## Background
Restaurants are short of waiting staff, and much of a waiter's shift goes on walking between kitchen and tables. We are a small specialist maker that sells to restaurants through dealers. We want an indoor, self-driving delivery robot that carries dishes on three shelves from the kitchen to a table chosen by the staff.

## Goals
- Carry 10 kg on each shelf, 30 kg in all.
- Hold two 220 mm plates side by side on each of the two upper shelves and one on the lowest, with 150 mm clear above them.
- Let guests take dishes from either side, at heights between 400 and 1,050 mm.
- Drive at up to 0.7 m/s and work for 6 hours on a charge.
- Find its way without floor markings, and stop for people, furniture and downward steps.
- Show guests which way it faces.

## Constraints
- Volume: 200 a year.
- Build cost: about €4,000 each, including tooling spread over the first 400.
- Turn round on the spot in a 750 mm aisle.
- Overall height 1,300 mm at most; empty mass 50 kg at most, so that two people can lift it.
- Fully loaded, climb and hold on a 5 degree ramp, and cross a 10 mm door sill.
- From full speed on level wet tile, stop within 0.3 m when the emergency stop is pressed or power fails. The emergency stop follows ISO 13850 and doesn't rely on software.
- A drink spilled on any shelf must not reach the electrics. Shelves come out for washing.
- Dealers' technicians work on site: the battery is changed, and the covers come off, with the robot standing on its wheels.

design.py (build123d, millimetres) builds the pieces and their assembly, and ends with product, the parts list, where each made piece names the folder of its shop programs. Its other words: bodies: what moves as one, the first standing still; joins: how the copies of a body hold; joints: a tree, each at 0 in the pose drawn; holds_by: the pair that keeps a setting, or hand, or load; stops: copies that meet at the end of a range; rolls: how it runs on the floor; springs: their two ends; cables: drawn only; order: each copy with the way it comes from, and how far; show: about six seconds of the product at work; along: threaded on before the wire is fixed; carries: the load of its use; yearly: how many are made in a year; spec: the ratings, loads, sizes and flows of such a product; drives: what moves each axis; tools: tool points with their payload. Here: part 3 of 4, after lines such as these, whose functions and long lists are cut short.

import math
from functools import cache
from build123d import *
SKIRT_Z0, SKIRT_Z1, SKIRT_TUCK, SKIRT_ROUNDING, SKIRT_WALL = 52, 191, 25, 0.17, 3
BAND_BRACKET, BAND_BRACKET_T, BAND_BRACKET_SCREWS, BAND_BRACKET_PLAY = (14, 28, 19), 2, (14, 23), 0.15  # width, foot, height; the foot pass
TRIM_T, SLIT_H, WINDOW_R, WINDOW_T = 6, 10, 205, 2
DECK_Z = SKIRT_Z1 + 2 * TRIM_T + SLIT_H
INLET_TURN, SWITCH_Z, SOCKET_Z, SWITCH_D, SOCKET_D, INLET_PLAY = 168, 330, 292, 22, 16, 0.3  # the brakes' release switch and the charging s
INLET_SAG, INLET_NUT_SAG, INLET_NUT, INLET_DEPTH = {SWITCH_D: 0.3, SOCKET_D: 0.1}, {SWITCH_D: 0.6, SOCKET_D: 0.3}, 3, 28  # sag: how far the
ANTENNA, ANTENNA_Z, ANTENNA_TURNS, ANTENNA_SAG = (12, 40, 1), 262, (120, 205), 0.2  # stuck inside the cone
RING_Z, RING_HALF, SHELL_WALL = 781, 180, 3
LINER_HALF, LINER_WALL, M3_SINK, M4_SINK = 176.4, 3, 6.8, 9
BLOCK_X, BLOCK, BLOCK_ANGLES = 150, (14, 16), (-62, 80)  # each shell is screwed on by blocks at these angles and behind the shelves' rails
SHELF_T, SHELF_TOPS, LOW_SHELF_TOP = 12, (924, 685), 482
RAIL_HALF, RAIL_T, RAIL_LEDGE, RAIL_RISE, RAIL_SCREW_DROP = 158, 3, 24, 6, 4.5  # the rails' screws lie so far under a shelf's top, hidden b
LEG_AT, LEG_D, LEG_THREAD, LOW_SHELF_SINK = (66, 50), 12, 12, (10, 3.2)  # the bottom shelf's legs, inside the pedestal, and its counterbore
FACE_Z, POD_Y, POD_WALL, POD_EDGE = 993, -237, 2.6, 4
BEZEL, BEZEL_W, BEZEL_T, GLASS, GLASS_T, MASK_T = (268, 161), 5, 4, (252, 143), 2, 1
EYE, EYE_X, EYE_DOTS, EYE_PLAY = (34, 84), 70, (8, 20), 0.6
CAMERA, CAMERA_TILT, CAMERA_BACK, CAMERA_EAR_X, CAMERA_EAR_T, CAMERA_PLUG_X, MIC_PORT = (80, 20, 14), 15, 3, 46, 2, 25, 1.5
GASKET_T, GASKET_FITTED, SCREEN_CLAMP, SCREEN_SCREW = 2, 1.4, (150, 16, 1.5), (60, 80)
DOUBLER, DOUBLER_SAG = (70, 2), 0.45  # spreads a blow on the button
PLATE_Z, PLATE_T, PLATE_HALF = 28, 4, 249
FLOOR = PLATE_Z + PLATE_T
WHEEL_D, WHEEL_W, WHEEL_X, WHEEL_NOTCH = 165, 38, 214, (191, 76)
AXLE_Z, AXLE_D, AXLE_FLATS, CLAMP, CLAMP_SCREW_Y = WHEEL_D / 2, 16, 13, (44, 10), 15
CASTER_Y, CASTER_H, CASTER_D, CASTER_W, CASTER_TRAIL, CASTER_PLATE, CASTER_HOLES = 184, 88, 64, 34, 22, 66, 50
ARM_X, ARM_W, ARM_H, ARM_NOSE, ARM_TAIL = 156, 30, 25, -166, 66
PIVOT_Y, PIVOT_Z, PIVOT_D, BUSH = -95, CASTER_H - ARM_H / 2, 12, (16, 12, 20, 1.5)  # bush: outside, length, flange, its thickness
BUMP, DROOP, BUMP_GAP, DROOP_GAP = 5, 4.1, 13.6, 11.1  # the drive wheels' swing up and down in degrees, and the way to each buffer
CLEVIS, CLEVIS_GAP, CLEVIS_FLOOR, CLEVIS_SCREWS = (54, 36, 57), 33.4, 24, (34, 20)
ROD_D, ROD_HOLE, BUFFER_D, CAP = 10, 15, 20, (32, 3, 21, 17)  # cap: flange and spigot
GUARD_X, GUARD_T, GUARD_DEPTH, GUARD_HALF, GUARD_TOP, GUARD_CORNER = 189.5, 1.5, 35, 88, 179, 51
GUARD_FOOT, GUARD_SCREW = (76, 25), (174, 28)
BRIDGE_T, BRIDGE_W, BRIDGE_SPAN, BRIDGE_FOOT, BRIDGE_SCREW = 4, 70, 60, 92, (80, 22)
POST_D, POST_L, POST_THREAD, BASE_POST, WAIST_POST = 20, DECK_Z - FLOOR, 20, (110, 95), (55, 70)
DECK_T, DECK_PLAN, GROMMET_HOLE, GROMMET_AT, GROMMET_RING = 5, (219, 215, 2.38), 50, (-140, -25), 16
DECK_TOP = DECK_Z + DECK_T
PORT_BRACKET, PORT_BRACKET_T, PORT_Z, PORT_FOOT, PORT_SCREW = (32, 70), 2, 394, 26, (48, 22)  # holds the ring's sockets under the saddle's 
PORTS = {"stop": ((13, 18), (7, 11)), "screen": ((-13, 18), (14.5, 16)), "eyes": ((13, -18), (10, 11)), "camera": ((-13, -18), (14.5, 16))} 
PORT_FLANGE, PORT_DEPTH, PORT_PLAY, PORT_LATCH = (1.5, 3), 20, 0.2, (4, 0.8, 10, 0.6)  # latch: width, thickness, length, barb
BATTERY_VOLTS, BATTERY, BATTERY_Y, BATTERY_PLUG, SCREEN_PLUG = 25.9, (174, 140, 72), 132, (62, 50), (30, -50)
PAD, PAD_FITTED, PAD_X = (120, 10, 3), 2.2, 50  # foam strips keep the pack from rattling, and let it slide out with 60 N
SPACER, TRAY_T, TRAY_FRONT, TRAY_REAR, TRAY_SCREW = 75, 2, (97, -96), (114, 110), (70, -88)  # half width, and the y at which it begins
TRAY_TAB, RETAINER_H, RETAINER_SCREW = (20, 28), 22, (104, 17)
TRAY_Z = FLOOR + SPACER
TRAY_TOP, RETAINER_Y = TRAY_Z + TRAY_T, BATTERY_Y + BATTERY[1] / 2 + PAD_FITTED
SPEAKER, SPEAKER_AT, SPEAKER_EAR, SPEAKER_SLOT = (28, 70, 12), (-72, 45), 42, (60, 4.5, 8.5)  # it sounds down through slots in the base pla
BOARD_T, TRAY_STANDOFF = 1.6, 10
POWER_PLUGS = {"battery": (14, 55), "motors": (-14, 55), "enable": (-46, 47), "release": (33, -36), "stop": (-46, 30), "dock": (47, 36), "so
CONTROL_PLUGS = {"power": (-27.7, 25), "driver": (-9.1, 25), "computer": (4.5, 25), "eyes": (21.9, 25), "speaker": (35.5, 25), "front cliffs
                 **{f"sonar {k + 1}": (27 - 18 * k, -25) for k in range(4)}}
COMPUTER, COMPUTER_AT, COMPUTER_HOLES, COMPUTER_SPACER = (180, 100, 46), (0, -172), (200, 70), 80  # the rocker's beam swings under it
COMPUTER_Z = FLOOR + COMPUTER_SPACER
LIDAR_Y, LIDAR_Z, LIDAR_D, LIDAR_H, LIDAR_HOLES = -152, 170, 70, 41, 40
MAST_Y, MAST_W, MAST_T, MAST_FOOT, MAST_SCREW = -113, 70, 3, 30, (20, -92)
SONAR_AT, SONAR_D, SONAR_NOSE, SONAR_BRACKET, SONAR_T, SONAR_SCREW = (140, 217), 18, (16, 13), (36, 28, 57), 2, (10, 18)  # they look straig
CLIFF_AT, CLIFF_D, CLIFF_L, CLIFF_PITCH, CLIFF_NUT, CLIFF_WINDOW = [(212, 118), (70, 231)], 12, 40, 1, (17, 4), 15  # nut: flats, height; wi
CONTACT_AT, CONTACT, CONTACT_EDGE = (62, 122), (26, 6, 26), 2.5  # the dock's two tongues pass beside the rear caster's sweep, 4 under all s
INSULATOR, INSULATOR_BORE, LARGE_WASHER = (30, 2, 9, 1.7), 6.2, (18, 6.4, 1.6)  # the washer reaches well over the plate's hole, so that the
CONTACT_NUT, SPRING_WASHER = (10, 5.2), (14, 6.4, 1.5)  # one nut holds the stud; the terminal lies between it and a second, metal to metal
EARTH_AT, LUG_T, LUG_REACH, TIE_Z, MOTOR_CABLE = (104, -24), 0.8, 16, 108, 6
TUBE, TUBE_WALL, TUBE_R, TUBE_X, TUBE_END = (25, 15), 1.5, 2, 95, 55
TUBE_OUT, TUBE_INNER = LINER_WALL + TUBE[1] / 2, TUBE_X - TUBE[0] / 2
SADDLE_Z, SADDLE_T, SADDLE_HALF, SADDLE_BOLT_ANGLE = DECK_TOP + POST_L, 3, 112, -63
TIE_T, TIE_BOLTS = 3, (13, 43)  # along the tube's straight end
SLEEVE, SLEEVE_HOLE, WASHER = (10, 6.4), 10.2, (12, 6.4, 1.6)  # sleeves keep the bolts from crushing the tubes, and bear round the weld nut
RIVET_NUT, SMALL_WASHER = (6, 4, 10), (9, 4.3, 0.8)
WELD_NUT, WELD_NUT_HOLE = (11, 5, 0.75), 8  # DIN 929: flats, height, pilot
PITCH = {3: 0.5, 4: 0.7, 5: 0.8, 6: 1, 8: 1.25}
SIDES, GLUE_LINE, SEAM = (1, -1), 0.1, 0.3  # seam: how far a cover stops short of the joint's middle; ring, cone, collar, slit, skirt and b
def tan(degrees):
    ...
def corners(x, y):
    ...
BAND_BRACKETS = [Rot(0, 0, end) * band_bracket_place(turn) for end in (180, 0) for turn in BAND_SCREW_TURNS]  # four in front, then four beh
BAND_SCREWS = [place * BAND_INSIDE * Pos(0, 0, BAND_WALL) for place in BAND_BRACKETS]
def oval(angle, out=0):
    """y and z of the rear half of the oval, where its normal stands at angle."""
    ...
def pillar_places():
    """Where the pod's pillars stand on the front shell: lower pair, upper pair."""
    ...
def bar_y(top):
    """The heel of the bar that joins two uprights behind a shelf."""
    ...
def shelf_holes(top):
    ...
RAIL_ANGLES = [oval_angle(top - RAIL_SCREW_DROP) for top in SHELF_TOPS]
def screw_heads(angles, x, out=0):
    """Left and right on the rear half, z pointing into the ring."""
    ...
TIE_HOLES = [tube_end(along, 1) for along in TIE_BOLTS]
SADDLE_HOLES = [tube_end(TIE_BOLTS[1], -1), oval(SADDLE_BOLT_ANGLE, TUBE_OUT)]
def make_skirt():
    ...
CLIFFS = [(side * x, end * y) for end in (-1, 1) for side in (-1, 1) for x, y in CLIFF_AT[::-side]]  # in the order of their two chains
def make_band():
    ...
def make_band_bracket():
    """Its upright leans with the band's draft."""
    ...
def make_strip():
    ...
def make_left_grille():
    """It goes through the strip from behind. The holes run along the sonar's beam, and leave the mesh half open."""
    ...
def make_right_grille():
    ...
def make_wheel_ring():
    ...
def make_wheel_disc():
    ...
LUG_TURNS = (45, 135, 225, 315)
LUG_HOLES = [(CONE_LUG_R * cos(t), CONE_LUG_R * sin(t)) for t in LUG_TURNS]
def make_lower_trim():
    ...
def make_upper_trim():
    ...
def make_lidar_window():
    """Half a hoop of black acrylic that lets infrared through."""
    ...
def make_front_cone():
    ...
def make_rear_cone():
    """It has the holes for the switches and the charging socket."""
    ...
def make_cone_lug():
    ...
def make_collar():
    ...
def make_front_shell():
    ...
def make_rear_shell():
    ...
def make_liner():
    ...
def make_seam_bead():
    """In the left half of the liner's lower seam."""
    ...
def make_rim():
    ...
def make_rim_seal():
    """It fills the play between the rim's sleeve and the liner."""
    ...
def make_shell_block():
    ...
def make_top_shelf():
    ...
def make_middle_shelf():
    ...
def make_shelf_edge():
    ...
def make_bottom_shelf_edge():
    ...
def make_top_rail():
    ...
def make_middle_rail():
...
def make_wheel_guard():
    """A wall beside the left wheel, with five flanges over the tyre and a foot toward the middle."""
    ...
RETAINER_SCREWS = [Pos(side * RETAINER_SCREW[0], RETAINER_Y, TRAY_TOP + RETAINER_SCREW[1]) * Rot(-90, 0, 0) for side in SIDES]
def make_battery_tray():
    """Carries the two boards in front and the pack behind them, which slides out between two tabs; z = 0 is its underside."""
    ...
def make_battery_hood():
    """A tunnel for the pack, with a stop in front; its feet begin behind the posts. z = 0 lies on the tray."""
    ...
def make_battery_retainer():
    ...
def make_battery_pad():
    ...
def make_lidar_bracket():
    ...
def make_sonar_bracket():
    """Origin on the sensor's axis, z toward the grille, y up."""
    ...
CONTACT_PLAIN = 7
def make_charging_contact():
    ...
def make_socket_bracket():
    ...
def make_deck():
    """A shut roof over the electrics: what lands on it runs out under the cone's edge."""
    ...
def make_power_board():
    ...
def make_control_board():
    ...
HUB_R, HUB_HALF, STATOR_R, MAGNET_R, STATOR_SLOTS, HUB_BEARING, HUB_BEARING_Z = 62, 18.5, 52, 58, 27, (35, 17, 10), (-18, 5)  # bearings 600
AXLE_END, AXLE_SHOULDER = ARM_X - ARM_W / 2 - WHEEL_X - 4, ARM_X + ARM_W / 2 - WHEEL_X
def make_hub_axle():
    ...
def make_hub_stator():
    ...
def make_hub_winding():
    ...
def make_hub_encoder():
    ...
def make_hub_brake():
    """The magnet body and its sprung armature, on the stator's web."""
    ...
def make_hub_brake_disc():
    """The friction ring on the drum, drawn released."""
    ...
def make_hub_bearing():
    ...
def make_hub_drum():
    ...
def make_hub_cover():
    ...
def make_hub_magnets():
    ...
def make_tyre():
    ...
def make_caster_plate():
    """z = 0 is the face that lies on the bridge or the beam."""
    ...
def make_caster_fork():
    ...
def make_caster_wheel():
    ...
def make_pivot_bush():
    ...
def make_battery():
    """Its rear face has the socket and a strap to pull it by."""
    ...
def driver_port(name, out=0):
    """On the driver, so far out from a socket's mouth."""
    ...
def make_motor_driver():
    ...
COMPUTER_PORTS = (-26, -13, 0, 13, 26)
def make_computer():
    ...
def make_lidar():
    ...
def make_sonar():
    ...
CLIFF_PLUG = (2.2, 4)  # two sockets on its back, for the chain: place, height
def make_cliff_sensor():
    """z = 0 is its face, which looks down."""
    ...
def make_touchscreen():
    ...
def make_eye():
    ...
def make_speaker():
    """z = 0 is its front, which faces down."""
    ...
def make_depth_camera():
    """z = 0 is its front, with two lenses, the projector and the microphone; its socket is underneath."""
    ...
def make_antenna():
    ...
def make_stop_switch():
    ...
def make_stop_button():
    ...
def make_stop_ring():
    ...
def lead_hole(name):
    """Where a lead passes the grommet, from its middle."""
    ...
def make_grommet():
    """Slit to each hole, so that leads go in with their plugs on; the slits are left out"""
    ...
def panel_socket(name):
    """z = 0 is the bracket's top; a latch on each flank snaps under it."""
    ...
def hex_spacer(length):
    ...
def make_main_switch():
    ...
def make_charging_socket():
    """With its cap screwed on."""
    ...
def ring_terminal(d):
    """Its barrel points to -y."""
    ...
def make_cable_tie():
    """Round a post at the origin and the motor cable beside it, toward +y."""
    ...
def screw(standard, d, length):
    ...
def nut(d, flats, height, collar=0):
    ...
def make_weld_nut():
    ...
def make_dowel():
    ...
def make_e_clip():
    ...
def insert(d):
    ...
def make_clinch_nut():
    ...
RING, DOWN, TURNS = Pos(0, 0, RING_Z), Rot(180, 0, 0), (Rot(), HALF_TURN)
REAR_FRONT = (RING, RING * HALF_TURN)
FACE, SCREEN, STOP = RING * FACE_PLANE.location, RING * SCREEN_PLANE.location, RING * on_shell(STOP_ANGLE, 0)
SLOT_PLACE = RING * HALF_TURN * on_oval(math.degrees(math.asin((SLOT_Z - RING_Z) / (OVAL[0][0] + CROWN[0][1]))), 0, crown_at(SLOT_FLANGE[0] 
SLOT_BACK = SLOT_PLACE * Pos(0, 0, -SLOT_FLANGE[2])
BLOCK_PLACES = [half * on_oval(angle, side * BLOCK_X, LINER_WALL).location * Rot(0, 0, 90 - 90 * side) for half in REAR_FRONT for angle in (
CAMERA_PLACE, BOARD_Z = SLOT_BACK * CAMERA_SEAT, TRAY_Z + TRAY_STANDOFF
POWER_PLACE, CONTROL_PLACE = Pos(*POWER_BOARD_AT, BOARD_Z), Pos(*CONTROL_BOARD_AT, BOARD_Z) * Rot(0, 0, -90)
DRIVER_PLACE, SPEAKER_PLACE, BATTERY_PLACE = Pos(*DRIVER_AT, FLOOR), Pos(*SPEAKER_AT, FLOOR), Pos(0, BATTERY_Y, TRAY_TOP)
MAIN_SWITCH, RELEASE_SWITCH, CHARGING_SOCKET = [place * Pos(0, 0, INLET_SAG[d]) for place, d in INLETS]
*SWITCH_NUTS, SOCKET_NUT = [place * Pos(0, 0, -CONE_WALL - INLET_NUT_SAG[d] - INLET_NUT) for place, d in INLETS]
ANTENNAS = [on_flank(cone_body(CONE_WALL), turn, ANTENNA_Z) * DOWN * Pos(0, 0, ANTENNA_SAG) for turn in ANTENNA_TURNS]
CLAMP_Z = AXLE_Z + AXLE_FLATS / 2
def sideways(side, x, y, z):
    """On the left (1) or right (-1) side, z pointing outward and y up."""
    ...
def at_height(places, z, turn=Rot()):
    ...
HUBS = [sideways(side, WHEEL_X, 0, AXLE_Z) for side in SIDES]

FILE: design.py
SHELF_INSERTS = [Pos(x, y, top - SHELF_T) * DOWN for top in SHELF_TOPS for x, y in shelf_holes(top)]
RETAINER = Pos(0, RETAINER_Y, TRAY_TOP + RETAINER_SCREW[1])
PADS = [*[BATTERY_PLACE * Pos(side * PAD_X, 0, BATTERY[2] + PAD_FITTED) * Rot(180, 0, 90) for side in SIDES],
        *[BATTERY_PLACE * sideways(side, -BATTERY[0] / 2 - PAD_FITTED, 0, BATTERY[2] - 12) for side in SIDES], RETAINER * Rot(90, 0, 0)]
CONTACT_NUT_Z = FLOOR + INSULATOR[1] + LARGE_WASHER[2]
CONTACT_LUGS = [Pos(x, y, CONTACT_NUT_Z + CONTACT_NUT[1]) * Rot(0, 0, -90 * side) for side, (x, y) in zip(SIDES, CONTACTS)]
LINER_SCREWS, SHELL_SCREWS, RAIL_SCREWS = [[half * place for half in REAR_FRONT for place in screw_heads(*row)]
                                           for row in ((RAIL_ANGLES, TUBE_X, -RAIL_T), (BLOCK_ANGLES, BLOCK_X), (RAIL_ANGLES, BLOCK_X, -RAIL_T))]
TUBE_BOLTS = [RING * sideways(side, TUBE_X + TUBE[0] / 2, way * y, z) for side in SIDES for way in SIDES for y, z in SADDLE_HOLES + TIE_HOLES]

# ---- Cables. A way is a list of corners; it starts and ends on a plug

CABLE_BEND, GAP_OUT, GAP_ANGLES = 3.3, 26, (-46, -36, -26, -19, -13, -7, -3.8, 0, 3, 5.3)
XH_PLUG, PLUG, XT60_PLUG = 7, 10, 15  # heights over the board
COMPUTER_PORT_Z, TRAY_SIDE, OVER_SADDLE = COMPUTER_Z + 20, TRAY_FRONT[0] + 6, SADDLE_Z + 19
CLIFF_CHAIN_Z, CLIFF_CORNER = 100, (180, 188)


def cable(d, finish, *way):
    points = [Vector(point) for point in way]
    runs = [(q - p).normalized() for p, q in zip(points, points[1:])]
    through = [(points[0], runs[0])]
    for corner, before, after in zip(points[1:], runs, runs[1:]):
        reach = d * max(CABLE_BEND * tan(before.get_angle(after) / 2), 1.5)
        through += [(corner - before * reach, before), (corner + after * reach, after)]
    return {"d": d, "finish": finish, "through": [["frame", [round(v, 2) for v in point], [round(v, 3) for v in run]] for point, run in through + [(points[-1], runs[-1])]]}


def riser(x, y, z, level):
    return [(x, y, z), (x, y, level)]


def on(place, *points):
    return [(place * Pos(*point)).position for point in points]


def power_plug(name, height, level, pin=0):
    x, y = POWER_PLUGS[name]
    return on(POWER_PLACE, *riser(x, y + pin, BOARD_T + height, level - BOARD_Z))


def control_plug(name, level):
    return on(CONTROL_PLACE, *riser(*CONTROL_PLUGS[name], BOARD_T + XH_PLUG, level - BOARD_Z))


def to_driver(name, x, level):
    """Down past the tray's edge, and into the driver's flank."""
    mouth, = on(DRIVER_PLACE, driver_port(name))
    return [*riser(x, mouth.Y, level, mouth.Z), mouth]


def computer_port(k, side, level):
    """Out of the left (1) or right (-1) end, and up."""
    x, y = COMPUTER[0] / 2 + 3, COMPUTER_AT[1] + COMPUTER_PORTS[k]
    return [(side * x, y, COMPUTER_PORT_Z), *riser(side * (x + 18), y, COMPUTER_PORT_Z, level)]


def through_deck(name, below, above):
    x, y = lead_hole(name)
    return riser(GROMMET_AT[0] + x, GROMMET_AT[1] + y, below, above)


def computer_to_deck(k, name, level, above, lane=0):
    """Round the right front post, and up through the grommet."""
    deck = through_deck(name, level, above)
    return [*computer_port(k, -1, level), (deck[0][0] - lane, -115, level), *[(deck[0][0] - lane, deck[0][1], level)] * bool(lane), *deck]


def to_port(name, level):
    """Up into its socket at the waist."""
    return riser(*PORTS[name][0], level, PORT_Z - PORT_DEPTH)


def in_gap(end, angle, x, out=GAP_OUT):
    """Between the liner and the front (end -1) or rear (1) shell."""
    y, z = oval(angle, out)
    return x, end * y, RING_Z + z


def up_the_ring(name, x, last):
    """From its socket at the waist, over the saddle, and up between the skins."""
    (x0, y0), end = PORTS[name][0], math.copysign(1, PORTS[name][0][1])
    return [*riser(x0, y0, PORT_Z + PORT_FLANGE[1], OVER_SADDLE), (x / 2, end * 90, OVER_SADDLE), in_gap(end, -58, x, 21), *[in_gap(end, angle, x) for angle in GAP_ANGLES if angle <= last]]


def to_inlet(name, d, start, place, depth):
    """From the power board to the back of a part in the cone's flank."""
    corner, back = on(place, (0, 0, -depth - 22), (0, 0, -depth))
    return cable(d, SUPPLY, *start, *through_deck(name, start[-1].Z, corner.Z), corner, back)


def sonar_lead(k, level, *way, straight=13):
    back, corner = on(SONAR_PLACES[k], (0, 0, -30), (0, 0, -30 - straight))
    return cable(3, SIGNAL, back, corner, *[(x, y, level) for x, y in ((corner.X, corner.Y), *way)], *control_plug(f"sonar {k + 1}", level)[::-1])


def cliff_chain(end, word, level, *way):
    """From the control board to the sensor ahead of the right tyre, and on from each sensor to the next, round the front (end -1) or the rear (1)."""
    sensors, top = CLIFFS[2 * end + 2:2 * end + 6], PLATE_Z + CLIFF_L + CLIFF_PLUG[1]
    ins, outs = [[riser(x, y + side * math.copysign(CLIFF_PLUG[0], -x) * end, top, CLIFF_CHAIN_Z) for x, y in sensors] for side in (-1, 1)]
    round_corner = [[(side * CLIFF_CORNER[0], end * CLIFF_CORNER[1], CLIFF_CHAIN_Z)] * abs(side) for side in (-1, 0, 1)]
    return [cable(3, SIGNAL, *control_plug(f"{word} cliffs", level), *[(x, y, level) for x, y in (*way, ins[0][0][:2])], ins[0][0]),
            *[cable(3, SIGNAL, *start, *corner, *finish[::-1]) for start, corner, finish in zip(outs, round_corner, ins[1:])]]


def motor_cable(side, word):
    """Tied to a front post, it hangs in a loop between the frame and the rocker, and enters the hollow axle."""
    tied_y, loop_x, axle_x = (POST_D + MOTOR_CABLE) / 2 + 0.2 - BASE_POST[1], side * 115, side * (WHEEL_X + AXLE_END)
    mouth, corner = on(DRIVER_PLACE, driver_port(word), driver_port(word, 28))
    fixed = cable(MOTOR_CABLE, "black rubber", mouth, corner, *riser(side * BASE_POST[0], tied_y, mouth.Z, TIE_Z + 26), (loop_x, -55, TIE_Z + 26))
    moving = cable(MOTOR_CABLE, "black rubber", (loop_x, 0, AXLE_Z + 24), (loop_x, 0, AXLE_Z), (axle_x, 0, AXLE_Z))
    return {**fixed, "through": fixed["through"] + [["rocker", point, run] for _, point, run in moving["through"][1:]]}


def into_lug(place, level):
    """Down from a level, and into a ring terminal's barrel."""
    bend, mouth = on(place, (0, -LUG_REACH - 10, 2.2), (0, -LUG_REACH, 2.2))
    return [(bend.X, bend.Y, level), bend, mouth]


SUPPLY, SIGNAL = "#b02020 plastic", "grey plastic"
EYE_PLUG_Z = -POD_WALL - 7
PACK_PLUG, = on(BATTERY_PLACE, (BATTERY_PLUG[0] + 9, BATTERY[1] / 2 + 7, BATTERY_PLUG[1]))
SPEAKER_PLUG, = on(SPEAKER_PLACE, (0, 10 - SPEAKER[1] / 2, SPEAKER[2] + 6))
CABLES = [
    cable(7, SUPPLY, *power_plug("battery", XT60_PLUG, PACK_PLUG.Z), (126, 58, PACK_PLUG.Z), (126, PACK_PLUG.Y, PACK_PLUG.Z), PACK_PLUG),
    cable(7, SUPPLY, *power_plug("motors", XT60_PLUG, 166), (45, -19, 166), *to_driver("supply", TRAY_SIDE + 1, 166)),
    motor_cable(1, "left"), motor_cable(-1, "right"),
    cable(3, "yellow plastic", *power_plug("enable", PLUG, 146), *to_driver("enable", -TRAY_SIDE, 146)),
    cable(3, SIGNAL, *control_plug("driver", 138), *to_driver("CAN", -TRAY_SIDE, 138)),
    to_inlet("switch", 5, power_plug("switch", PLUG, 183), MAIN_SWITCH, INLET_DEPTH), to_inlet("socket", 5, power_plug("socket", PLUG, 189), CHARGING_SOCKET, INLET_DEPTH - 10),
    to_inlet("release", 4, [*power_plug("release", PLUG, 157.5), Vector(-33, -40, 157.5)], RELEASE_SWITCH, INLET_DEPTH),
    cable(2, "green plastic", *power_plug("chassis", PLUG, 150), *into_lug(Pos(*EARTH_AT, FLOOR), 150)),
    *[cable(2.5, colour, *start, *riser(TRAY_SIDE + 3, start[0].Y, 143, 72), *into_lug(lug, 72))
      for side, colour, lug in zip(SIDES, (SUPPLY, "black plastic"), CONTACT_LUGS) for start in [power_plug("dock", PLUG, 143, 2.5 * side)]],
    cable(4, SUPPLY, *power_plug("computer", PLUG, 167), *computer_port(4, 1, 167)[::-1]),
    cable(5, SUPPLY, *power_plug("control", XH_PLUG, 150), *control_plug("power", 150)[::-1]),
    cable(4, SIGNAL, *computer_port(3, 1, 176), *control_plug("computer", 176)[::-1]),
    cable(4, SIGNAL, *computer_port(0, -1, LIDAR_Z + 10), (-66, -190, LIDAR_Z + 10), (-60, LIDAR_Y, LIDAR_Z + 10), (-LIDAR_D / 2 - 4, LIDAR_Y, LIDAR_Z + 10)),
    sonar_lead(0, 156, (96, -108), (-70, -100)), sonar_lead(1, 143, (-96, -108), (-97, -32)), sonar_lead(2, 152, (-126, 70), (-104, -2)), sonar_lead(3, 190, straight=47),
    *cliff_chain(-1, "front", 149.5, (-135, -64)), *cliff_chain(1, "rear", 162, (-62, 40), (-150, 58)),
    cable(2.5, SIGNAL, *control_plug("speaker", 136), *riser(-TRAY_SIDE, -46, 136, 70), (SPEAKER_PLUG.X, SPEAKER_PLUG.Y, 70), SPEAKER_PLUG),
    *[cable(1.4, "black plastic", *computer_to_deck(k, name, level, 230, lane), *on(place, (0, 34, 1.4), (0, ANTENNA[1] / 2, 0.9)))
      for k, name, level, lane, place in ((2, "antenna 1", 176, 13, ANTENNAS[0]), (3, "antenna 2", 171, 0, ANTENNAS[1]))],
    # The base's four leads end in the sockets at the waist
    cable(4, "yellow plastic", *power_plug("stop", PLUG, 176), *through_deck("stop", 176, 250), *to_port("stop", 250)),
    cable(4, SIGNAL, *control_plug("eyes", 168), *through_deck("eyes", 168, 262), *to_port("eyes", 262)),
    cable(4, "black plastic", *computer_to_deck(4, "camera", 165, 290), *to_port("camera", 290)),
    cable(5, "black plastic", *computer_to_deck(1, "screen", 183, 310), *to_port("screen", 310)),
    # Each shell has its own two leads, and takes them with it
    cable(4, "yellow plastic", *up_the_ring("stop", 0, -3), in_gap(1, 0, 0, 15), *on(STOP, (0, 10, -21))),
    cable(5, "black plastic", *up_the_ring("screen", -SCREEN_PLUG[0], 6), *on(SCREEN, (SCREEN_PLUG[0], -85, -SCREEN_BACK - 5), (SCREEN_PLUG[0], SCREEN_PLUG[1] - 8, -SCREEN_BACK - 5))),
    cable(4, "black plastic", *up_the_ring("camera", -CAMERA_PLUG_X, -3), *on(CAMERA_PLACE, *[(CAMERA_PLUG_X, CAMERA[1] / 2 + y, -CAMERA[2] / 2) for y in (26, 6)])),
    cable(4, SIGNAL, *up_the_ring("eyes", EYE_X, -7), *[in_gap(-1, angle, EYE_X + 7) for angle in (-3.8, 0, 3, 5.3)], *on(FACE, (EYE_X, -10, -36), (EYE_X, -10, EYE_PLUG_Z))),
    cable(3, SIGNAL, *on(FACE, (EYE_X, 10, EYE_PLUG_Z), (EYE_X, 10, -32), (-EYE_X, 10, -32), (-EYE_X, 10, EYE_PLUG_Z))),
]

if __name__ == "__main__":
    skirt, band_bracket, strip, left_grille, right_grille = make_skirt(), make_band_bracket(), make_strip(), make_left_grille(), make_right_grille()
    wheel_ring, wheel_disc, guard, post, lug = make_wheel_ring(), make_wheel_disc(), make_wheel_guard(), make_post(), make_cone_lug()
    arm, clamp, clevis, pin, bush, e_clip = make_swing_arm(), make_axle_clamp(), make_clevis(), make_pivot_pin(), make_pivot_bush(), make_e_clip()
    rod, spring, cap, bump, droop = make_spring_rod(), make_spring(), make_spring_cap(), make_bump_buffer(), make_droop_buffer()
    axle, stator, winding, encoder, bearing = make_hub_axle(), make_hub_stator(), make_hub_winding(), make_hub_encoder(), make_hub_bearing()
    drum, cover, magnets, tyre = make_hub_drum(), make_hub_cover(), make_hub_magnets(), make_tyre()
    brake, brake_disc, dowel = make_hub_brake(), make_hub_brake_disc(), make_dowel()
    cliff_sensor, cliff_nut, switch, switch_nut = make_cliff_sensor(), nut(CLIFF_D, *CLIFF_NUT), make_main_switch(), nut(SWITCH_D, 25, INLET_NUT)
    caster_plate, caster_fork, caster_wheel = make_caster_plate(), make_caster_fork(), make_caster_wheel()
    sonar_bracket, sonar, sonar_nut, spacer, clinch = make_sonar_bracket(), make_sonar(), nut(SONAR_D, 24, 4), hex_spacer(SPACER), make_clinch_nut()
    pad, cable_tie, contact_lug, rivet_nut, small_washer = make_battery_pad(), make_cable_tie(), ring_terminal(6), sleeve(*RIVET_NUT), sleeve(*SMALL_WASHER)
    large_washer, spring_washer, contact_nut, computer_spacer = sleeve(*LARGE_WASHER), sleeve(*SPRING_WASHER), nut(6, *CONTACT_NUT), hex_spacer(COMPUTER_SPACER)
    contact, insulator, lock_nut, washer, tube_sleeve = make_charging_contact(), make_insulator(), nut(6, 10, 5.2, 1.8), sleeve(*WASHER), sleeve(*SLEEVE, TUBE[0])
    tray_standoff, weld_nut, insert_m3, insert_m4 = sleeve(STANDOFF_HOLE, 3, TRAY_STANDOFF), make_weld_nut(), insert(3), insert(4)
    upright, bar, tie, leg, liner, rim, block = make_upright(), make_shelf_bar(), make_tie_plate(), make_shelf_leg(), make_liner(), make_rim(), make_shell_block()
    pillars, eye, screen_clamp, antenna = (make_lower_pillar(), make_upper_pillar()), make_eye(), make_screen_clamp(), make_antenna()
    rim_seal, seam_bead, top_rail, middle_rail = make_rim_seal(), make_seam_bead(), make_top_rail(), make_middle_rail()
    band, lower_trim, lidar_window, upper_trim, collar = make_band(), make_lower_trim(), make_lidar_window(), make_upper_trim(), make_collar()
    shelf_edge, bottom_shelf_edge = make_shelf_edge(), make_bottom_shelf_edge()
    assembly = Compound(children=[
        Pos(0, 0, PLATE_Z) * make_base_plate(),  # Base plate-1
        Pos(0, CASTER_Y, FLOOR) * make_caster_bridge(),  # Caster bridge-1
        *[place * screw("ISO7380", 6, 16) for place in at_height(BRIDGE_SCREWS, PLATE_Z, DOWN)],  # Bridge screw
        *[place * lock_nut for place in at_height(BRIDGE_SCREWS, FLOOR + BRIDGE_T)],  # Bridge nut
        *[place * caster_plate for place in at_height(CASTERS, CASTER_H)],  # Caster plate
        *[place * caster_fork for place in at_height(CASTERS, CASTER_H)],  # Caster fork
        *[sideways(1, 0, y - CASTER_TRAIL, CASTER_D / 2) * caster_wheel for _, y in CASTERS],  # Caster wheel
        *[place * screw("ISO7380", 6, 16) for place in at_height(REAR_CASTER_SCREWS, CASTER_H - 3, DOWN)],  # Caster screw

        *[place * lock_nut for place in at_height(REAR_CASTER_SCREWS, CASTER_H + BRIDGE_T)],  # Caster nut
        *[place * screw("ISO7380", 6, 10) for place in at_height(FRONT_CASTER_SCREWS, CASTER_H - 3, DOWN)],  # Front caster screw
        *[Pos(side * ARM_X, PIVOT_Y, FLOOR) * clevis for side in SIDES],  # Clevis
        *[place * dowel for place in at_height(DOWELS, PLATE_Z)],  # Clevis dowel
        *[place * screw("ISO7380", 6, 14) for place in at_height(CLEVIS_SCREW_AT, PLATE_Z, DOWN)],  # Clevis screw
        *[Pos(side * ARM_X, PIVOT_Y, PIVOT_Z) * arm for side in SIDES],  # Swing arm
        *[Pos(side * ARM_X, 0, 0) * sideways(way, -ARM_W / 2, PIVOT_Y, PIVOT_Z) * bush for side in SIDES for way in SIDES],  # Pivot bush
        *[sideways(side, ARM_X - CLEVIS[0] / 2, PIVOT_Y, PIVOT_Z) * pin for side in SIDES],  # Pivot pin
        *[sideways(side, ARM_X - CLEVIS[0] / 2 + PIN_GROOVE[2] + 0.02, PIVOT_Y, PIVOT_Z) * Rot(0, 0, -90) * e_clip for side in SIDES],  # Pin clip
        *[place * rod for place in at_height(RODS, FLOOR)],  # Spring rod
        *[place * screw("ISO7380", 6, 14) for place in at_height(RODS, PLATE_Z, DOWN)],  # Rod screw
        *[place * droop for place in at_height(RODS, FLOOR)],  # Droop buffer
        *[place * bump for place in at_height(RODS, ARM_TOP + BUMP_GAP)],  # Bump buffer
        *[place * spring for place in at_height(RODS, ARM_TOP)],  # Spring
        *[place * cap for place in at_height(RODS, SPRING_TOP, DOWN)],  # Spring cap
        *[place * screw("ISO7380", 6, 30) for place in at_height(RODS, SPRING_TOP + CAP[1])],  # Cap screw
        Pos(0, 0, ARM_TOP) * make_caster_beam(),  # Caster beam-1
        *[place * screw("ISO4762", 6, 16) for place in at_height(BEAM_SCREWS, BEAM_TOP)],  # Beam screw
        *[turn * guard for turn in TURNS],  # Wheel guard
        *[place * screw("ISO7380", 4, 6) for place in at_height(corners(*GUARD_SCREW), FLOOR + GUARD_T)],  # Guard screw
        *[hub * axle for hub in HUBS],  # Hub axle
        *[hub * stator for hub in HUBS],  # Hub stator
        *[hub * winding for hub in HUBS],  # Hub winding
        *[hub * encoder for hub in HUBS],  # Hub encoder
        *[hub * brake for hub in HUBS],  # Hub brake
        *[hub * brake_disc for hub in HUBS],  # Hub brake disc
        *[hub * Pos(0, 0, z) * bearing for hub in HUBS for z in HUB_BEARING_Z],  # Hub bearing
        *[hub * drum for hub in HUBS],  # Hub drum
        *[hub * cover for hub in HUBS],  # Hub cover
        *[hub * magnets for hub in HUBS],  # Hub magnets
        *[hub * tyre for hub in HUBS],  # Tyre
        *[Pos(side * ARM_X, 0, CLAMP_Z) * clamp for side in SIDES],  # Axle clamp
        *[Pos(side * ARM_X, way * CLAMP_SCREW_Y, CLAMP_Z + CLAMP[1]) * screw("ISO4762", 6, 20) for side in SIDES for way in SIDES],  # Clamp screw
        *[place * contact for place in at_height(CONTACTS, PLATE_Z - INSULATOR[1])],  # Charging contact
        *[place * insulator for place in at_height(CONTACTS, PLATE_Z) + at_height(CONTACTS, FLOOR, DOWN)],  # Insulator
        *[place * large_washer for place in at_height(CONTACTS, FLOOR + INSULATOR[1])],  # Contact washer
        *[place * contact_lug for place in CONTACT_LUGS],  # Contact terminal
        *[place * Pos(0, 0, LUG_T) * spring_washer for place in CONTACT_LUGS],  # Terminal washer
        *[place * Pos(0, 0, z) * contact_nut for z in (-CONTACT_NUT[1], LUG_T + SPRING_WASHER[2]) for place in CONTACT_LUGS],  # Contact nut
        Pos(*EARTH_AT, FLOOR) * ring_terminal(4),  # Earth terminal-1
        Pos(*EARTH_AT, FLOOR + LUG_T) * screw("ISO7380", 4, 6),  # Earth screw-1
        *[place * sonar_bracket for place in SONAR_PLACES],  # Sonar bracket
        *[place * screw("ISO7380", 4, 5) for place in at_height(SONAR_SCREWS, FLOOR + SONAR_T)],  # Sonar screw
        *[place * sonar for place in SONAR_PLACES],  # Sonar
        *[place * Pos(0, 0, -SONAR_T - 4) * sonar_nut for place in SONAR_PLACES],  # Sonar nut
        *[place * cliff_sensor for place in at_height(CLIFFS, PLATE_Z)],  # Cliff sensor
        *[place * cliff_nut for place in at_height(CLIFFS, FLOOR)],  # Cliff sensor nut
        SPEAKER_PLACE * make_speaker(),  # Speaker-1
        *[place * screw("ISO7380", 4, 6) for place in at_height(SPEAKER_SCREWS, FLOOR + 2)],  # Speaker screw
        Location() * make_lidar_bracket(),  # Lidar bracket-1
        *[place * screw("ISO7380", 4, 8) for place in at_height(MAST_SCREWS, FLOOR + MAST_T)],  # Bracket screw
        Pos(0, LIDAR_Y, LIDAR_Z) * make_lidar(),  # Lidar-1
        *[place * screw("ISO7045", 3, 8) for place in at_height(LIDAR_SCREWS, LIDAR_Z - MAST_T, DOWN)],  # Lidar screw
        BATTERY_PLACE * make_battery(),  # Battery-1
        *[place * spacer for place in at_height(TRAY_SCREWS + HOOD_SCREWS, FLOOR)],  # Spacer
        *[place * computer_spacer for place in at_height(COMPUTER_SCREWS, FLOOR)],  # Computer spacer
        Pos(0, 0, TRAY_Z) * make_battery_tray(),  # Battery tray-1
        Pos(0, 0, TRAY_TOP) * make_battery_hood(),  # Battery hood-1
        *[place * screw("ISO7380", 4, 10) for place in at_height(TRAY_SCREWS, TRAY_TOP) + at_height(HOOD_SCREWS, TRAY_TOP + TRAY_T)],  # Tray screw
        RETAINER * Rot(-90, 0, 0) * make_battery_retainer(),  # Battery retainer-1
        *[place * Pos(0, 0, -TRAY_T) * DOWN * clinch for place in RETAINER_SCREWS],  # Retainer nut
        *[place * Pos(0, 0, TRAY_T) * screw("ISO7380", 4, 8) for place in RETAINER_SCREWS],  # Retainer screw
        *[place * pad for place in PADS],  # Battery pad
        DRIVER_PLACE * make_motor_driver(),  # Motor driver-1
        *[place * screw("ISO7380", 4, 8) for place in at_height(DRIVER_SCREWS, FLOOR + 4)],  # Driver screw
        *[place * tray_standoff for place in at_height(POWER_SCREWS + CONTROL_SCREWS, TRAY_Z)],  # Tray standoff
        POWER_PLACE * make_power_board(),  # Power board-1
        *[place * screw("ISO7045", 3, 6) for place in at_height(POWER_SCREWS, BOARD_Z + BOARD_T)],  # Power board screw
        *[place * post for place in at_height(corners(*BASE_POST), FLOOR) + at_height(corners(*WAIST_POST), DECK_TOP)],  # Post
        *[place * screw("ISO7380", 8, 20) for place in at_height(corners(*BASE_POST), PLATE_Z, DOWN) + at_height(corners(*WAIST_POST), DECK_Z, DOWN)],  # Post screw
        Pos(0, 0, DECK_Z) * make_deck(),  # Deck-1
        *[place * screw("ISO7380", 8, 20) for place in at_height(corners(*BASE_POST), DECK_TOP)],  # Deck screw
        *[Pos(side * BASE_POST[0], -BASE_POST[1], TIE_Z) * cable_tie for side in SIDES],  # Cable tie
        Pos(*GROMMET_AT, DECK_Z) * make_grommet(),  # Grommet-1
        Location() * make_socket_bracket(),  # Socket bracket-1
        *[place * screw("ISO7380", 4, 8) for place in at_height(PORT_SCREWS, DECK_TOP + PORT_BRACKET_T)],  # Socket screw
        Pos(*PORTS["stop"][0], PORT_Z) * panel_socket("stop"),  # Stop socket-1
        Pos(*PORTS["screen"][0], PORT_Z) * panel_socket("screen"),  # Screen socket-1
        Pos(*PORTS["eyes"][0], PORT_Z) * panel_socket("eyes"),  # Eye socket-1
        Pos(*PORTS["camera"][0], PORT_Z) * panel_socket("camera"),  # Camera socket-1
        Pos(*COMPUTER_AT, COMPUTER_Z) * make_computer(),  # Computer-1
        *[place * screw("ISO7380", 4, 8) for place in at_height(COMPUTER_SCREWS, COMPUTER_Z + 2)],  # Computer screw
        CONTROL_PLACE * make_control_board(),  # Control board-1
        *[place * screw("ISO7045", 3, 6) for place in at_height(CONTROL_SCREWS, BOARD_Z + BOARD_T)],  # Control board screw
        *[turn * wheel_ring for turn in TURNS],  # Wheel ring
        *[turn * wheel_disc for turn in TURNS],  # Wheel disc
        *[turn * skirt for turn in TURNS],  # Skirt
        *[turn * band for turn in TURNS],  # Band
        *[turn * strip for turn in TURNS],  # Strip
        *[turn * left_grille for turn in TURNS],  # Left grille
        *[turn * right_grille for turn in TURNS],  # Right grille
        *[place * band_bracket for place in BAND_BRACKETS],  # Band bracket
        *[place * screw("ISO7380", 4, 5) for place in at_height(BAND_BRACKET_HOLES, FLOOR + BAND_BRACKET_T)],  # Band bracket screw
        *[place * screw("ISO10642", 3, 8) for place in BAND_SCREWS],  # Band screw
        *[Pos(0, 0, SKIRT_Z1) * turn * lower_trim for turn in TURNS],  # Lower trim
        *[Pos(0, 0, SKIRT_Z1) * turn * lidar_window for turn in TURNS],  # Lidar window
        *[Pos(0, 0, DECK_Z - TRIM_T) * turn * upper_trim for turn in TURNS],  # Upper trim
        Location() * make_front_cone(),  # Front cone-1
        Location() * make_rear_cone(),  # Rear cone-1
        *[Pos(x, y, DECK_TOP) * Rot(0, 0, turn) * lug for (x, y), turn in zip(LUG_HOLES, LUG_TURNS)],  # Cone lug
        *[place * insert_m4 for place in at_height(LUG_HOLES, DECK_TOP, DOWN)],  # Lug insert
        *[place * screw("ISO10642", 4, 16) for place in at_height(LUG_HOLES, DECK_Z - TRIM_T, DOWN)],  # Cone screw
        *[turn * collar for turn in TURNS],  # Collar
        MAIN_SWITCH * switch,  # Main switch-1
        RELEASE_SWITCH * switch,  # Release switch-1
        *[place * switch_nut for place in SWITCH_NUTS],  # Switch nut
        CHARGING_SOCKET * make_charging_socket(),  # Charging socket-1
        SOCKET_NUT * nut(SOCKET_D, 19, INLET_NUT),  # Socket nut-1
        RING * make_saddle(),  # Saddle-1
        *[place * screw("ISO7380", 8, 20) for place in at_height(corners(*WAIST_POST), SADDLE_Z + SADDLE_T)],  # Saddle screw
        *[half * Pos(side * TUBE_X, 0, 0) * upright for half in REAR_FRONT for side in SIDES],  # Upright
        *[turn * Pos(0, bar_y(top), top - SHELF_T) * Rot(0, 180, 0) * bar for turn in TURNS for top in SHELF_TOPS],  # Shelf bar
        *[RING * sideways(side, TUBE_INNER - TIE_T, 0, 0) * tie for side in SIDES],  # Tie plate
        *[place * DOWN * tube_sleeve for place in TUBE_BOLTS],  # Tube sleeve
        *[place * washer for place in TUBE_BOLTS],  # Upright washer
        *[place * Pos(0, 0, WASHER[2]) * screw("ISO4762", 6, 35) for place in TUBE_BOLTS],  # Upright bolt
        *[place * Pos(0, 0, -TUBE[0] - TIE_T) * DOWN * weld_nut for place in TUBE_BOLTS],  # Upright nut
        *[half * liner for half in REAR_FRONT],  # Liner
        *[place * Pos(0, 0, -RAIL_T - LINER_WALL) * DOWN * rivet_nut for place in LINER_SCREWS],  # Rivet nut
        *[half * top_rail for half in REAR_FRONT],  # Top rail
        *[half * middle_rail for half in REAR_FRONT],  # Middle rail
        *[place * screw("ISO10642", 4, 16) for place in LINER_SCREWS],  # Liner screw
        *[place * antenna for place in ANTENNAS],  # Antenna
        Pos(0, 0, SHELF_TOPS[0] - SHELF_T) * make_top_shelf(),  # Top shelf-1
        Pos(0, 0, SHELF_TOPS[1] - SHELF_T) * make_middle_shelf(),  # Middle shelf-1
        *[Pos(0, 0, top) * turn * shelf_edge for top in SHELF_TOPS for turn in TURNS],  # Shelf edge
        *[place * insert_m4 for place in SHELF_INSERTS],  # Shelf insert
        *[place * Pos(0, 0, RAIL_T) * small_washer for place in SHELF_INSERTS],  # Shelf washer
        *[place * Pos(0, 0, RAIL_T + SMALL_WASHER[2]) * screw("ISO7380", 4, 10) for place in SHELF_INSERTS],  # Shelf screw
        *[half * seam_bead for half in REAR_FRONT],  # Seam bead
        RING * make_pedestal(),  # Pedestal-1
        RING * make_pedestal_seal(),  # Pedestal seal-1
        RING * Pos(0, 0, PEDESTAL_TOP) * make_pedestal_foam(),  # Pedestal foam-1
        Pos(0, 0, LOW_SHELF_Z) * make_bottom_shelf(),  # Bottom shelf-1
        *[Pos(0, 0, LOW_SHELF_TOP) * turn * bottom_shelf_edge for turn in TURNS],  # Bottom shelf edge
        *[place * small_washer for place in at_height(LOW_SHELF_HOLES, LOW_SHELF_TOP - LOW_SHELF_SINK[1])],  # Bottom shelf washer
        *[place * screw("ISO7380", 4, 20) for place in at_height(LOW_SHELF_HOLES, LOW_SHELF_TOP - LOW_SHELF_SINK[1] + SMALL_WASHER[2])],  # Bottom shelf screw
        *[place * leg for place in at_height(LOW_SHELF_HOLES, SADDLE_Z + SADDLE_T)],  # Shelf leg
        *[place * screw("ISO7380", 4, 12) for place in at_height(LOW_SHELF_HOLES, SADDLE_Z, DOWN)],  # Leg screw
        RING * make_rear_shell(),  # Rear shell-1
        RING * make_front_shell(),  # Front shell-1
        *[place * block for place in BLOCK_PLACES],  # Shell block
        *[place * DOWN * insert_m3 for place in BLOCK_PLACES],  # Block insert
        *[place * screw("ISO10642", 3, 8) for place in SHELL_SCREWS],  # Shell screw
        *[place * screw("ISO10642", 3, 12) for place in RAIL_SCREWS],  # Rail screw
        *[half * rim for half in REAR_FRONT],  # Rim
        *[half * rim_seal for half in REAR_FRONT],  # Rim seal
        FACE * make_face_pod(),  # Face pod-1
        FACE * Pos(0, 0, GLUE_LINE) * make_face_mask(),  # Face mask-1
        FACE * Pos(0, 0, 2 * GLUE_LINE + MASK_T) * make_face_window(),  # Face window-1
        FACE * Pos(0, 0, GLUE_LINE) * make_bezel(),  # Bezel-1
        *[FACE * Pos(side * EYE_X, 0, 0) * eye for side in SIDES],  # Eye
        *[RING * place * Rot(0, 0, pillar_cut(place)[2]) * pillars[0] for place in pillar_places()[0]],  # Lower pillar
        *[RING * place * Rot(0, 0, pillar_cut(place)[2]) * pillars[1] for place in pillar_places()[1]],  # Upper pillar
        *[RING * place * Pos(0, 0, -SHELL_WALL - 0.03) * DOWN * screw("TAPPING", 3.5, 13) for place in sum(pillar_places(), [])],  # Pod screw
        SLOT_PLACE * make_slot_insert(),  # Slot insert-1
        SLOT_BACK * make_camera_holder(),  # Camera holder-1
        CAMERA_PLACE * make_depth_camera(),  # Depth camera-1
        *[SLOT_BACK * place * Pos(0, 0, -CAMERA_EAR_T) * DOWN * screw("TAPPING", 2.9, 9.5) for place in CAMERA_EARS],  # Camera screw
        SCREEN * make_screen_gasket(),  # Screen gasket-1
        SCREEN * make_touchscreen(),  # Touchscreen-1
        *[SCREEN * turn * Pos(0, -CLAMP_HEEL_Y, -SCREEN_BACK - SCREEN_CLAMP[2]) * screen_clamp for turn in TURNS],  # Screen clamp
        *[SCREEN * place * screw("ISO7045", 3, 6) for place in at_height(corners(*SCREEN_SCREW), -SCREEN_BACK - SCREEN_CLAMP[2], DOWN)],  # Screen screw
        STOP * make_stop_switch(),  # Stop switch-1
        STOP * make_stop_button(),  # Stop button-1
        STOP * make_stop_ring(),  # Stop ring-1
        STOP * Pos(0, 0, -SHELL_WALL - DOUBLER_SAG - DOUBLER[1]) * make_stop_doubler(),  # Stop doubler-1
        STOP * Pos(0, 0, -SHELL_WALL - DOUBLER_SAG - DOUBLER[1] - 4) * sleeve(28, 22, 4),  # Stop nut-1
    ])


def made(material, finish, folder=None, **more):
    return {"material": material, "finish": finish, **({"folder": folder} if folder else {}), **more}


def bought(name, finish, grams, material=None, **more):
    return {"bought": name, "finish": finish, "grams": grams, **({"material": material} if material else {}), **more}


def thread(male, d, start, end, pitch=None):
    return {"male": male, "d": d, "pitch": pitch or PITCH[d], "from": list(start), "to": list(end)}


def some(name, first, last=None):
    """Copies first to last, or the first so many."""
    return [f"{name}-{k}" for k in (range(first, last + 1) if last else range(1, first + 1))]


def put(copies, way=None, travel=40):
    step = {"put": [copies] if isinstance(copies, str) else copies}
    return {**step, "from": [round(v, 4) for v in way], "travel": travel} if way else step


def axis_of(place, sign=1):
    return [sign * v for v in Plane(place).z_dir]


def one_by_one(name, places, first=1, sign=1, travel=20):
    return [put(f"{name}-{first + k}", axis_of(place, sign), travel) for k, place in enumerate(places)]


UP, BELOW, LEFT, RIGHT, FRONT, BACK = (0, 0, 1), (0, 0, -1), (1, 0, 0), (-1, 0, 0), (0, -1, 0), (0, 1, 0)
WHITE, BLUE, BLACK, SILVER, RED, SMOKED = "#f4f4f4 plastic", "#4450ee plastic", "black plastic", "#b4b4b4 paint", "#5c1218 plastic", "#101014 clear"
STEEL, SHEET, BAR, FRAME_PAINT, RAIL_PAINT = "mild steel S235", "aluminium 5052-H32", "aluminium 6061-T6", "dark grey paint", "#333fcf paint"
HUB_MOTOR = "hub servo motor 6.5 inch, brushless 24 V 150 W, 5 N m rated, 13 N m peak, Hall sensors, 1024-line encoder and spring-applied brake 4.5 N m"
CASTER = "swivel castor 64 x 34, polyurethane, ball-race head, 50 x 50 plate"
SEALANT = "MS polymer adhesive sealant, food-safe"
STOP_UNIT = "emergency stop switch 22 mm, low profile, turn to release, 2 NC 24 V 3 A"
HUB_FIXED, HUB_TURNING = ("Hub axle", "Hub stator", "Hub winding", "Hub encoder", "Hub brake"), ("Hub drum", "Hub cover", "Hub brake disc", "Hub magnets", "Tyre")

MADE = {
    "Base plate": made(STEEL, FRAME_PAINT), "Caster bridge": made(STEEL, "zinc steel"), "Clevis": made(BAR, "aluminium"),
    "Swing arm": made(BAR, "aluminium"), "Axle clamp": made(BAR, "aluminium"), "Pivot pin": made("stainless steel 303", "stainless steel"),
    "Spring rod": made("free-cutting steel 11SMnPb30", "zinc steel"), "Spring cap": made(BAR, "aluminium"), "Spring": made("spring steel", "blackened steel"),
    "Bump buffer": made("rubber NR", "black rubber"), "Droop buffer": made("rubber NR", "black rubber"), "Wheel guard": made(SHEET, "aluminium"),
    "Charging contact": made("brass C360", "nickel", threads=[thread(True, 6, (0, 0, CONTACT[2]), (0, 0, CONTACT_PLAIN))]), "Insulator": made("acetal (POM)", BLACK),
    "Socket bracket": made("steel DC01", "zinc steel"), "Sonar bracket": made("steel DC01", "zinc steel"), "Lidar bracket": made(SHEET, "aluminium"),
    "Battery pad": made("foam", "black foam"), "Battery hood": made(SHEET, "aluminium"), "Battery tray": made(SHEET, "aluminium"), "Post": made(BAR, "aluminium"), "Deck": made(SHEET, "aluminium"),
    "Power board": made("FR4", "green"), "Control board": made("FR4", "green"),
    "Wheel ring": made("ABS", "#f2eda0 plastic"), "Wheel disc": made("ABS", BLUE), "Skirt": made("ABS", BLUE), "Band": made("ABS", SILVER), "Strip": made("ABS", SILVER),
    "Left grille": made("resin", "#85734a plastic"), "Right grille": made("resin", "#85734a plastic"),
    "Lower trim": made("ABS", RED), "Upper trim": made("ABS", RED), "Lidar window": made("acrylic", BLACK),
    "Front cone": made("ABS", WHITE), "Rear cone": made("ABS", WHITE), "Cone lug": made("ABS", WHITE), "Collar": made("ABS", "chrome"),
    "Saddle": made(STEEL, FRAME_PAINT), "Upright": made(STEEL, FRAME_PAINT), "Shelf bar": made(STEEL, FRAME_PAINT), "Tie plate": made(STEEL, "zinc steel"), "Shelf leg": made(BAR, "aluminium"),
    "Liner": made("ABS", "#333fcf plastic"), "Rim": made("ABS", BLUE), "Top shelf": made("acrylic", BLUE), "Middle shelf": made("acrylic", BLUE), "Bottom shelf": made("acrylic", BLUE),
    "Shelf edge": made("acrylic", BLUE), "Bottom shelf edge": made("acrylic", BLUE),
    "Front shell": made("ABS", WHITE), "Rear shell": made("ABS", WHITE), "Shell block": made("ABS", WHITE), "Stop doubler": made("ABS", WHITE),
    "Face pod": made("ABS", BLUE), "Face window": made("acrylic", SMOKED), "Bezel": made("ABS", "chrome"), "Lower pillar": made("ABS", WHITE), "Upper pillar": made("ABS", WHITE),
    "Slot insert": made("acrylic", SMOKED), "Screen gasket": made("foam", "black foam"), "Screen clamp": made("aluminium 6063-T6", "aluminium"),
    "Caster beam": made(STEEL, "zinc steel"), "Top rail": made(SHEET, RAIL_PAINT), "Battery retainer": made(SHEET, "aluminium"),
    "Band bracket": made("steel DC01", "zinc steel"), "Pedestal": made("ABS", WHITE), "Face mask": made("acrylic", BLACK), "Camera holder": made("PA12", BLACK),
    "Middle rail": made(SHEET, RAIL_PAINT),
}
UNITS = {
    "Hub axle": bought(HUB_MOTOR, "steel", 110, "steel"), "Hub stator": bought(HUB_MOTOR, "blackened steel", 520, "steel"), "Hub winding": bought(HUB_MOTOR, "copper", 330, "copper"),
    "Hub encoder": bought(HUB_MOTOR, "green plastic", 10), "Hub bearing": bought(HUB_MOTOR, "steel", 39, "steel"), "Hub drum": bought(HUB_MOTOR, "black paint", 270, "aluminium"),
    "Hub cover": bought(HUB_MOTOR, "black paint", 90, "aluminium"), "Hub magnets": bought(HUB_MOTOR, "nickel", 260, "steel"), "Tyre": bought(HUB_MOTOR, "black rubber", 330, "rubber"),
    "Hub brake": bought(HUB_MOTOR, "zinc steel", 190, "steel"), "Hub brake disc": bought(HUB_MOTOR, "blackened steel", 25, "steel"),
    "Caster plate": bought(CASTER, "zinc steel", 150, "steel"), "Caster fork": bought(CASTER, "zinc steel", 130, "steel"), "Caster wheel": bought(CASTER, "black rubber", 100),
    "Pivot bush": bought("flanged sintered bronze bush 12 x 16 x 12", "bronze", 9, "sintered bronze"),
    "Battery": bought("lithium-ion battery pack 7S 25.9 V 20 Ah with protection board, thermistor and XT60 socket", "#1f6fd0 plastic", 3400),
    "Motor driver": bought("two-channel servo driver 24 V, 15 A a channel, CAN, wired enable input, two brake outputs with a 24 V release input", "black anodised aluminium", 420),
    "Computer": bought("fanless navigation computer 12 V 20 W with Wi-Fi, Bluetooth, 4G and USB-C video", "blackened steel", 950),
    "Lidar": bought("2D lidar sensor 5 V 2.5 W, 12 m, USB", BLACK, 190, threads=[thread(False, 3, (x, y - LIDAR_Y, 0), (x, y - LIDAR_Y, 8)) for x, y in LIDAR_SCREWS]),
    "Sonar": bought("ultrasonic sensor M18, 5 V 0.1 W, RS485", BLACK, 25, threads=[thread(True, SONAR_D, (0, 0, 0), (0, 0, -22), 1)]),
    "Sonar nut": bought("lock nut M18 x 1", BLACK, 2, threads=[thread(False, SONAR_D, (0, 0, 0), (0, 0, 4), 1)]),
    "Cliff sensor": bought("infrared distance sensor M12, 10 to 400 mm, 5 V 0.1 W, RS485 in and out", BLACK, 12, threads=[thread(True, CLIFF_D, (0, 0, 0), (0, 0, CLIFF_L - 10), CLIFF_PITCH)]),
    "Cliff sensor nut": bought("lock nut M12 x 1", BLACK, 1, threads=[thread(False, CLIFF_D, (0, 0, 0), (0, 0, CLIFF_NUT[1]), CLIFF_PITCH)]),
    **{name: bought(f"hexagon spacer M4 x {length}, male and female", "brass", grams, "brass", threads=[thread(True, 4, (0, 0, 0), (0, 0, -6)), thread(False, 4, (0, 0, length), (0, 0, length - 10))])
       for name, length, grams in (("Spacer", SPACER, 32), ("Computer spacer", COMPUTER_SPACER, 34))},
    "Contact washer": bought("large washer ISO 7093 M6", "stainless steel", 2.8, "stainless steel"), "Terminal washer": bought("conical spring washer DIN 6796 M6", "zinc steel", 1.4, "spring steel"),
    "Tube sleeve": bought("round spacer 10 x 6.4 x 25", "zinc steel", 9, "steel"), "Grommet": bought("split sealing grommet 50 x 5 for nine leads, EPDM", "black rubber", 25, "rubber"),
    "Rivet nut": bought("rivet nut M4 x 10, flush head", "zinc steel", 1.2, "steel", threads=[thread(False, 4, (0, 0, 0), (0, 0, RIVET_NUT[2]))]),
    "Contact terminal": bought("ring terminal M6", "tin", 1.2, "copper"), "Earth terminal": bought("toothed ring terminal M4", "tin", 1, "copper"), "Cable tie": bought("cable tie 4.8 mm", BLACK, 1),
    "Touchscreen": bought("10.4 inch touchscreen display 5 V 5 W with cover glass, USB-C", BLACK, 620, threads=[thread(False, 3, (x, y, -SCREEN_BACK), (x, y, 6.5 - SCREEN_BACK)) for x, y in corners(*SCREEN_SCREW)]),
    "Eye": bought("LED dot matrix display module 8 x 20, blue, 5 V 0.6 W", "#3f88c8 plastic", 30),
    "Speaker": bought("splash-proof box speaker 8 ohm 2 W", BLACK, 35), "Depth camera": bought("infrared depth camera sensor with microphone, 87 x 58 degrees, 5 V 2.5 W, USB", BLACK, 45),
    "Antenna": bought("self-adhesive flat antenna, Wi-Fi and 4G", BLACK, 2),
    "Stop switch": bought(STOP_UNIT, "#6a2028 plastic", 22, threads=[thread(True, 22, (0, 0, 0), (0, 0, -18), 1)]), "Stop button": bought(STOP_UNIT, "#b3202f plastic", 6),
    "Stop ring": bought(STOP_UNIT, "chrome", 1),
    "Stop nut": bought("ring nut M22 x 1", BLACK, 2, threads=[thread(False, 22, (0, 0, 0), (0, 0, 4), 1)]),
    "Main switch": bought("latching push switch 22 mm, sealed IP67, 36 V 5 A", "stainless steel", 30, threads=[thread(True, SWITCH_D, (0, 0, 0), (0, 0, -14), 1)]),
    "Release switch": bought("latching push switch 22 mm, 1 NO and 1 NC, sealed IP67, 36 V 5 A", "stainless steel", 30, threads=[thread(True, SWITCH_D, (0, 0, 0), (0, 0, -14), 1)]),
    "Switch nut": bought("panel nut M22 x 1", "nickel", 3, threads=[thread(False, SWITCH_D, (0, 0, 0), (0, 0, INLET_NUT), 1)]),
    "Charging socket": bought("keyed panel socket GX16, 2 poles, 7 A, with cap", "nickel", 16, threads=[thread(True, SOCKET_D, (0, 0, 0), (0, 0, -10), 1)]),
    "Socket nut": bought("panel nut M16 x 1", "nickel", 2, threads=[thread(False, SOCKET_D, (0, 0, 0), (0, 0, INLET_NUT), 1)]),
    "Stop socket": bought("keyed snap-in panel connector, 4 poles, 5 A", BLACK, 3), "Eye socket": bought("keyed snap-in panel connector, 6 poles, 5 A", BLACK, 4),
    "Screen socket": bought("snap-in panel coupler USB-C", BLACK, 8), "Camera socket": bought("snap-in panel coupler USB-A", BLACK, 8),
    "Upright nut": bought("weld nut DIN 929 M6, unplated", FRAME_PAINT, 3, "steel", threads=[thread(False, 6, (0, 0, -WELD_NUT[2]), (0, 0, WELD_NUT[1]))]),
    "Pedestal foam": bought("self-adhesive closed-cell foam tape 6 x 3", "white foam", 2, "foam"),
    "Rim seal": bought(SEALANT, "#333fcf rubber", 70, "rubber"), "Pedestal seal": bought(SEALANT, "#333fcf rubber", 33, "rubber"), "Seam bead": bought(SEALANT, "#333fcf rubber", 0.1, "rubber"),
}
# Screws that go into tapped metal have a locking patch; the others have a lock nut, or go into plastics or its inserts
STANDARD = {
    "ISO7380 M4x5": ("Sonar screw", "Band bracket screw"), "ISO7380 M4x6": ("Guard screw", "Speaker screw", "Earth screw"),
    "ISO7380 M4x8": ("Driver screw", "Computer screw", "Bracket screw", "Retainer screw", "Socket screw"), "ISO7380 M4x10": ("Tray screw", "Shelf screw"), "ISO7380 M4x12": ("Leg screw",),
    "ISO7380 M4x20": ("Bottom shelf screw",), "ISO7380 M6x10": ("Front caster screw",), "ISO7380 M6x14": ("Clevis screw", "Rod screw"), "ISO7380 M6x16": ("Bridge screw", "Caster screw"), "ISO7380 M6x30": ("Cap screw",),
    "ISO7380 M8x20": ("Post screw", "Deck screw", "Saddle screw"), "ISO4762 M6x16": ("Beam screw",), "ISO4762 M6x20": ("Clamp screw",), "ISO4762 M6x35": ("Upright bolt",),
    "ISO7045 M3x6": ("Power board screw", "Control board screw", "Screen screw"), "ISO7045 M3x8": ("Lidar screw",),
    "ISO10642 M3x8": ("Shell screw", "Band screw"), "ISO10642 M3x12": ("Rail screw",), "ISO10642 M4x16": ("Cone screw", "Liner screw"),
    "TAPPING 3.5x13": ("Pod screw",), "TAPPING 2.9x9.5": ("Camera screw",), "ISO2338 5x12": ("Clevis dowel",),
    "INSERT M3x6": ("Block insert",), "INSERT M4x6": ("Lug insert", "Shelf insert"), "CLINCH M4": ("Retainer nut",), "STANDOFF M3x10": ("Tray standoff",),
    "DIN6799 9": ("Pin clip",), "ISO7089 M4": ("Shelf washer",), "NYLON M4": ("Bottom shelf washer",), "ISO7089 M6": ("Upright washer",),
    "ISO4032 M6": ("Contact nut",), "ISO7040 M6": ("Bridge nut", "Caster nut"),
}
FINISHES = {"Contact nut": "brass", **dict.fromkeys(("Band screw", "Bottom shelf screw", "Shelf screw", "Shelf washer", "Liner screw", "Shell screw", "Rail screw"), "stainless steel")}


def hub_parts(k, names):
    return [f"{name}-{k}" for name in names] + (some("Hub bearing", 2 * k - 1, 2 * k) if "Hub axle" in names else [])


def arm_steps(k, side):
    return [
        {"group": f"arm {k}", "steps": [put(f"Swing arm-{k}"), put(f"Pivot bush-{2 * k - 1}", RIGHT), put(f"Pivot bush-{2 * k}", LEFT), put(f"Clevis-{k}", BELOW),
                                        put(f"Pivot pin-{k}", (-side, 0, 0), 70), put(f"Pin clip-{k}", UP), put(some("Clevis dowel", 2 * k - 1, 2 * k), BELOW)]},
        put(f"@arm {k}", UP, 100), put(some("Clevis screw", 4 * k - 3, 4 * k), BELOW),
        put(hub_parts(k, HUB_FIXED + HUB_TURNING), (side, 0, 0), 120), put(f"Axle clamp-{k}", UP), put(some("Clamp screw", 2 * k - 1, 2 * k), UP),
    ]


def caster_parts(k):
    return put([f"Caster {part}-{k}" for part in ("plate", "fork", "wheel")], BELOW, 70)


def skirt_steps(k, band, out, *more):
    inward = [-v for v in out]
    return [{"group": f"skirt {k}", "steps": [put(f"Skirt-{k}"), put(band, inward, 220), put(f"Strip-{k}", inward, 60), put([f"Left grille-{k}", f"Right grille-{k}"], inward), *more]}, put(f"@skirt {k}", out, 270)]


def ladder_steps(k, inward):
    screws = LINER_SCREWS[4 * k - 4:4 * k]
    return [{"group": f"ladder {k}", "steps": [put(f"Upright-{2 * k - 1}"), put(some("Shelf bar", 2 * k - 1, 2 * k), (2 * k - 3, 0, 0)), put(f"Upright-{2 * k}", (2 * k - 3, 0, 0)),
                                               *one_by_one("Rivet nut", screws, 4 * k - 3), put(f"Liner-{k}", inward, 230), put([f"Top rail-{k}", f"Middle rail-{k}"], inward),
                                               *one_by_one("Liner screw", screws, 4 * k - 3)]}, put(f"@ladder {k}", UP, 60)]


def shelf_steps(k, name):
    """Undone, they take a shelf out for washing."""
    inserts, washers, screws = [some(f"Shelf {part}", 4 * k - 3, 4 * k) for part in ("insert", "washer", "screw")]
    return [{"group": name, "steps": [put(f"{name}-1"), put(some("Shelf edge", 2 * k - 1, 2 * k), UP), put(inserts, BELOW, 10)]}, put(f"@{name}", LEFT, 440), put(washers, BELOW, 15), put(screws, BELOW, 15)]


def shell_steps(k, name, out):
    """Undone, they take a shell off the standing robot."""
    return [put(f"@{name}", out, 270), *[step for screw_name, places in (("Shell screw", SHELL_SCREWS), ("Rail screw", RAIL_SCREWS)) for step in one_by_one(screw_name, places[4 * k - 4:4 * k], 4 * k - 3)]]
